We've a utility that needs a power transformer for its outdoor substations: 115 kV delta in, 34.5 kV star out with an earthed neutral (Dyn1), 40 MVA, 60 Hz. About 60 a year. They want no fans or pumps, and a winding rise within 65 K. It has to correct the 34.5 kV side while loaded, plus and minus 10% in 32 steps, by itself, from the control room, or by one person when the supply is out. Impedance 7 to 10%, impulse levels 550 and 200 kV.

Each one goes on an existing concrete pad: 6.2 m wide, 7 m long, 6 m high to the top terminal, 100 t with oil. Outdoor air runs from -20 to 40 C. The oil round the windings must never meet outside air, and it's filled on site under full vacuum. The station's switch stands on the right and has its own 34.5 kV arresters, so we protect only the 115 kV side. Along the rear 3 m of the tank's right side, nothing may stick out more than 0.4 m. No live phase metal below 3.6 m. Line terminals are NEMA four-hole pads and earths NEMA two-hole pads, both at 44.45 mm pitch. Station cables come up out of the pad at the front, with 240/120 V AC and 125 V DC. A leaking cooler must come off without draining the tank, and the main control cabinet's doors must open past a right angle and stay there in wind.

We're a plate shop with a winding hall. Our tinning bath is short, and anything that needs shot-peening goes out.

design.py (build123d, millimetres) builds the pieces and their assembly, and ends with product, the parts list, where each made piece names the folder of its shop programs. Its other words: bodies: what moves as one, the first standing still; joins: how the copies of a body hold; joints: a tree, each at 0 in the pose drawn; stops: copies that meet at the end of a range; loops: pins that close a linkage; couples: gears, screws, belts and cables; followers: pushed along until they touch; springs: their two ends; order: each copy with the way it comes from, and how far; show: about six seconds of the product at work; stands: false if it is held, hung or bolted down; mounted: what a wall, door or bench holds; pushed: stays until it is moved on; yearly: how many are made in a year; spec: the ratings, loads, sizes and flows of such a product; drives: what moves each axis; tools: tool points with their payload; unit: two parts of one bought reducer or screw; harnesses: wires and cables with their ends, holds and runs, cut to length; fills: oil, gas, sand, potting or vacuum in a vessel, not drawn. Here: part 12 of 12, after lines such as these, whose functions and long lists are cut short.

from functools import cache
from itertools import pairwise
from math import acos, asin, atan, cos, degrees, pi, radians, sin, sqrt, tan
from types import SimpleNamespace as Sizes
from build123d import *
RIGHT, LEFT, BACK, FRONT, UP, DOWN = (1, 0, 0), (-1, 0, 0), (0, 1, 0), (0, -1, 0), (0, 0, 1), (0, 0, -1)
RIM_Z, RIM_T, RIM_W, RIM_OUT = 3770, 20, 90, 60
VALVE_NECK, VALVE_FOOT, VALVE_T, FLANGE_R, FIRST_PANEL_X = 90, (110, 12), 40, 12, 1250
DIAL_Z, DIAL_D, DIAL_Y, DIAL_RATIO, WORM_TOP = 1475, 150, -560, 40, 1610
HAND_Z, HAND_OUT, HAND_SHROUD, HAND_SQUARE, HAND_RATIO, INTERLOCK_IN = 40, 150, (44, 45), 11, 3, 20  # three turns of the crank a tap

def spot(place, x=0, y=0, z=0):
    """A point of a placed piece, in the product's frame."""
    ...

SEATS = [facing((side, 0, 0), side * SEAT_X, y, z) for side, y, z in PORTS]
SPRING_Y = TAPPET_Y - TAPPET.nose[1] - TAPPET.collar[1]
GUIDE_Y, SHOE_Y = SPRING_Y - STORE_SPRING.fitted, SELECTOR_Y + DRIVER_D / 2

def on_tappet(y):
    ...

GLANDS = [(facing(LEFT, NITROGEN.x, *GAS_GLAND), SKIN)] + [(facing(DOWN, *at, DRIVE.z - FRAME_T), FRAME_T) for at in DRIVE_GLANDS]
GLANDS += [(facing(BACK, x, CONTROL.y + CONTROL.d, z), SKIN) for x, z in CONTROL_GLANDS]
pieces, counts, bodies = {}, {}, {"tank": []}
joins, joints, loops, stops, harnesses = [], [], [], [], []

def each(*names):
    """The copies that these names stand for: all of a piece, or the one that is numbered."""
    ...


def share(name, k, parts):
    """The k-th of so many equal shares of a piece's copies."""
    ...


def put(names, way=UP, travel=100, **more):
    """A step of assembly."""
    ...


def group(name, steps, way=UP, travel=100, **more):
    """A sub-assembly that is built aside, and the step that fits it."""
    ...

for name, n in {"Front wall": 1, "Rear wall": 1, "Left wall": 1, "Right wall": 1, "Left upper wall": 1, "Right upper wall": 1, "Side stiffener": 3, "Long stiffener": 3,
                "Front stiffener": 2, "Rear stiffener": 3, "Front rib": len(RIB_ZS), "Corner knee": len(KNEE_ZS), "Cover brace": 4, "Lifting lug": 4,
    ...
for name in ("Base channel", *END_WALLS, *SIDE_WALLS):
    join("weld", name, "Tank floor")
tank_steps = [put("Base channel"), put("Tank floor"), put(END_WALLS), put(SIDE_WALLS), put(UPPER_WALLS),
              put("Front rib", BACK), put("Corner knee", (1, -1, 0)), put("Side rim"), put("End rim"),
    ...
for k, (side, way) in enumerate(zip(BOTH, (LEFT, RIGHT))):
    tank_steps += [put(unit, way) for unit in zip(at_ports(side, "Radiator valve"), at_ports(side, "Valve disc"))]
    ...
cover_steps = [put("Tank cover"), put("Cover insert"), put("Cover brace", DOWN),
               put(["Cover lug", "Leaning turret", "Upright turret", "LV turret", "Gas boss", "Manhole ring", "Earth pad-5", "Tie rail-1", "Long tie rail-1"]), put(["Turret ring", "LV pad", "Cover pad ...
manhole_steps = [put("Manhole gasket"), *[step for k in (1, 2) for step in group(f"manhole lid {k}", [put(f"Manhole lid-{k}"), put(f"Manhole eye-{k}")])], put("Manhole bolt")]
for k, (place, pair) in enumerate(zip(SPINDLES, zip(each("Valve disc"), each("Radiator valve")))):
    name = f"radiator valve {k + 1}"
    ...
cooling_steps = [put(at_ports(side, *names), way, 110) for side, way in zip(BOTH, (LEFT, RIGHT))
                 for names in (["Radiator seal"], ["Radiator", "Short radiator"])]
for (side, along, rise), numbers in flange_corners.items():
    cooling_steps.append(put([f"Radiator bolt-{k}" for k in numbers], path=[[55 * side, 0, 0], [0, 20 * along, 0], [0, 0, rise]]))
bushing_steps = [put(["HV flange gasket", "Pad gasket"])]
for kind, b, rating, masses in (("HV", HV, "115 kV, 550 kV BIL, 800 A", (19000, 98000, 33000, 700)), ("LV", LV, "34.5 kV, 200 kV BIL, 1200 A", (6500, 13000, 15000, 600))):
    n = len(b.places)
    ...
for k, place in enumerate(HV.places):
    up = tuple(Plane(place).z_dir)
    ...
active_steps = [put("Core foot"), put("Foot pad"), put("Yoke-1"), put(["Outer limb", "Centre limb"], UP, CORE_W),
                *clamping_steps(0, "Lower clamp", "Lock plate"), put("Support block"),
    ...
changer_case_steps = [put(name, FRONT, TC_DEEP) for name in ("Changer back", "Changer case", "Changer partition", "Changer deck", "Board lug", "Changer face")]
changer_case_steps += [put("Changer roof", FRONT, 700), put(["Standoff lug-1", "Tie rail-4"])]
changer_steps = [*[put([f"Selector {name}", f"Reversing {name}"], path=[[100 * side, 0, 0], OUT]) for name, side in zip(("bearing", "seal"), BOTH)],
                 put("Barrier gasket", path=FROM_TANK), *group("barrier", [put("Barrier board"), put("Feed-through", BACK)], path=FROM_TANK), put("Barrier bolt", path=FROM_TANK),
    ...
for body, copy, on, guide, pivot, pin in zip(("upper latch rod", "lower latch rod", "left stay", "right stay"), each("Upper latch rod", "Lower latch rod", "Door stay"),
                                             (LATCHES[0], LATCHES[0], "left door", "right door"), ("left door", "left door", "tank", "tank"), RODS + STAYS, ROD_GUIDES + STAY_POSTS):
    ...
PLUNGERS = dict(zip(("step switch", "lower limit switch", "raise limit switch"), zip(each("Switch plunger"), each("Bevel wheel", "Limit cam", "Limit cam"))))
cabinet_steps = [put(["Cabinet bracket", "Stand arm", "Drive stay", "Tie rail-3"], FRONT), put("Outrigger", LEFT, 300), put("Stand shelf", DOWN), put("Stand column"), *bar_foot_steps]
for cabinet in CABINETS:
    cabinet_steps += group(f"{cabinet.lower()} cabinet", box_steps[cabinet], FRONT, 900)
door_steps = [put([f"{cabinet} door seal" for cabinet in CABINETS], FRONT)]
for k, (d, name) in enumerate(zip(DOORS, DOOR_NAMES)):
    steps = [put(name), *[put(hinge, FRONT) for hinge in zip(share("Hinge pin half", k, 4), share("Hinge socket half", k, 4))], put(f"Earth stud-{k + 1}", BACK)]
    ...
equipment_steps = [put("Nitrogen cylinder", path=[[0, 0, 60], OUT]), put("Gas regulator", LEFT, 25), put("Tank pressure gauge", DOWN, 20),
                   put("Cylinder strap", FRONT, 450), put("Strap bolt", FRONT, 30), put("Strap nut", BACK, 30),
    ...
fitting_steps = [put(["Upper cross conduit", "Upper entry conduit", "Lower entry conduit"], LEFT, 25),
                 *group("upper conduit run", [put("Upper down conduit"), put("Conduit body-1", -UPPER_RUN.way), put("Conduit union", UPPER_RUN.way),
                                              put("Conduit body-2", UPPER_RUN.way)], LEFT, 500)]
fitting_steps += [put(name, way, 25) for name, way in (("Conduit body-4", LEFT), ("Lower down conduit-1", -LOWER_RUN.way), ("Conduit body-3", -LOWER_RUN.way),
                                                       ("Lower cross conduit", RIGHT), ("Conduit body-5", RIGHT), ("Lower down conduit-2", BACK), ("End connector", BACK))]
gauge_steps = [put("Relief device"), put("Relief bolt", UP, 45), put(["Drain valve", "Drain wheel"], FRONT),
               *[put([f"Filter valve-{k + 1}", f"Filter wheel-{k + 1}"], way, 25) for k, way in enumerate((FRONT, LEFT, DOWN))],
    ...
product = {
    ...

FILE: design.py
    "pieces": pieces,
    "bodies": bodies,
    "joins": joins,
    "joints": joints,
    "loops": loops,
    "stops": stops,
    "couples": [{"follows": "winder", "drive": "tap drive", "ratio": -1, "between": ["Gearbox output-1", "Gearbox input-1"], "unit": True},
                {"follows": "pointer", "drive": "tap drive", "ratio": 1 / DIAL_RATIO, "between": ["Worm wheel-1", "Worm shaft-1"]},
                {"follows": "hand shaft", "drive": "tap drive", "ratio": HAND_RATIO, "between": ["Bevel pinion-1", "Bevel wheel-1"]}],
    "springs": [{"copy": "Store spring-1", "from": ["tappet", spot(on_tappet(SPRING_Y))], "to": ["tank", spot(on_tappet(GUIDE_Y))]}],
    "followers": [{"joint": "eccentric", "between": ["Eccentric-1", "Winding pin-1"], "pushed": True},
                  {"joint": "tappet", "between": ["Tappet-1", "Roller outer ring-1"], "toward": -1},
                  {"joint": "damper", "between": ["Damper rod-1", "Roller outer ring-1"], "toward": 1},
                  {"joint": "geneva driver", "between": ["Geneva driver-1", "Store pin-1"], "pushed": True},
                  {"joint": "selector", "between": ["Geneva wheel-1", "Geneva pin-1"], "pushed": True},
                  {"joint": "reversing switch", "between": ["Reversing fork-1", "Throw pin-1"], "pushed": True},
                  *[{"joint": name, "between": pair, "toward": -1} for name, pair in PLUNGERS.items()]],
    "drives": [{"joint": "tap drive", "by": ["Gear motor-1", "Motor shaft-1"], "rated": 70, "peak": 100, "speed": 180, "brake": True}],
    "harnesses": harnesses,
    "fills": [{"in": "Tank floor-1", "of": "mineral oil", "litres": 21650}, {"in": "Changer case-1", "of": "mineral oil", "litres": 430},
              *[{"in": copy, "of": "mineral oil", "litres": litres} for name, litres in (("Radiator", 370), ("Short radiator", 205)) for copy in each(name)]],
    "order": [*tank_steps, put("Locator pin"), *group("changer case", changer_case_steps, FRONT, 300), *cabinet_steps,
              *group("core and coils", active_steps, UP, RIM_Z), *changer_steps,
              put(share("Top stay", 0, 2), UP, 900), put(share("Top stay", 1, 2), path=[[20, 0, 0], [0, 0, 300], [0, -40, 0], [0, 0, 600]]),
              *group("cover", cover_steps, UP, 300), *equipment_steps, *fitting_steps, *bushing_steps, *manhole_steps, *gauge_steps, *door_steps, *cooling_steps],
    "show": [{"move": {"control latch": 90, "nitrogen latch": 90, "drive latch": 90}, "seconds": 0.5},
             {"move": {"left door": 100, "nitrogen door": 100, "drive door": 100}, "seconds": 1},
             {"move": {"right door": 100}, "seconds": 0.8},
             {"move": {"tap drive": -810}, "seconds": 4.5, "steady": True}],
    "mounted": each("Base channel"),
    "stands": False,
    "spec": {"grams": 80_000_000,
             "volts": 115000, "amps": 201, "hz": 60, "ka": 2.4, "bil_kv": 550, "watts_lost": 160000, "cooling": "ONAN", "ip": 44,
             "mates": [["HV terminal-2", "NEMA pad 4"], ["LV terminal-1", "NEMA pad 4"], ["Radiator-1", "radiator", spot(SEATS[0]), RIGHT],
                       ["Radiator valve-1", "radiator seat", spot(SEATS[0]), LEFT], ["DIN rail-4", "DIN rail"], ["Circuit breaker-1", "DIN foot"],
                       ["Drive floor-1", "gland hole M25", spot(GLANDS[1][0]), DOWN]],
             "swap": {"pull": LEFT, "grip": "Radiator-1", "release": "flange bolts, with both valves shut", "live": False, "tools": True},
             "flows": [{"of": "mineral oil", "bar": 0.7, "in": spot(SEATS[1], z=-VALVE_NECK), "out": spot(SEATS[0], z=-VALVE_NECK), "bore": 8,  # a panel's channel
                        "open": {"radiator valve 1": 0}, "shut": {"radiator valve 1": 90}}],
             "hot": {"Cabinet heater-1": 85, "Drive heater-1": 85},
             "loads": [{"in": "Tank floor-1", "bar": 0.7}, {"in": "Changer case-1", "bar": 0.7}]},
}
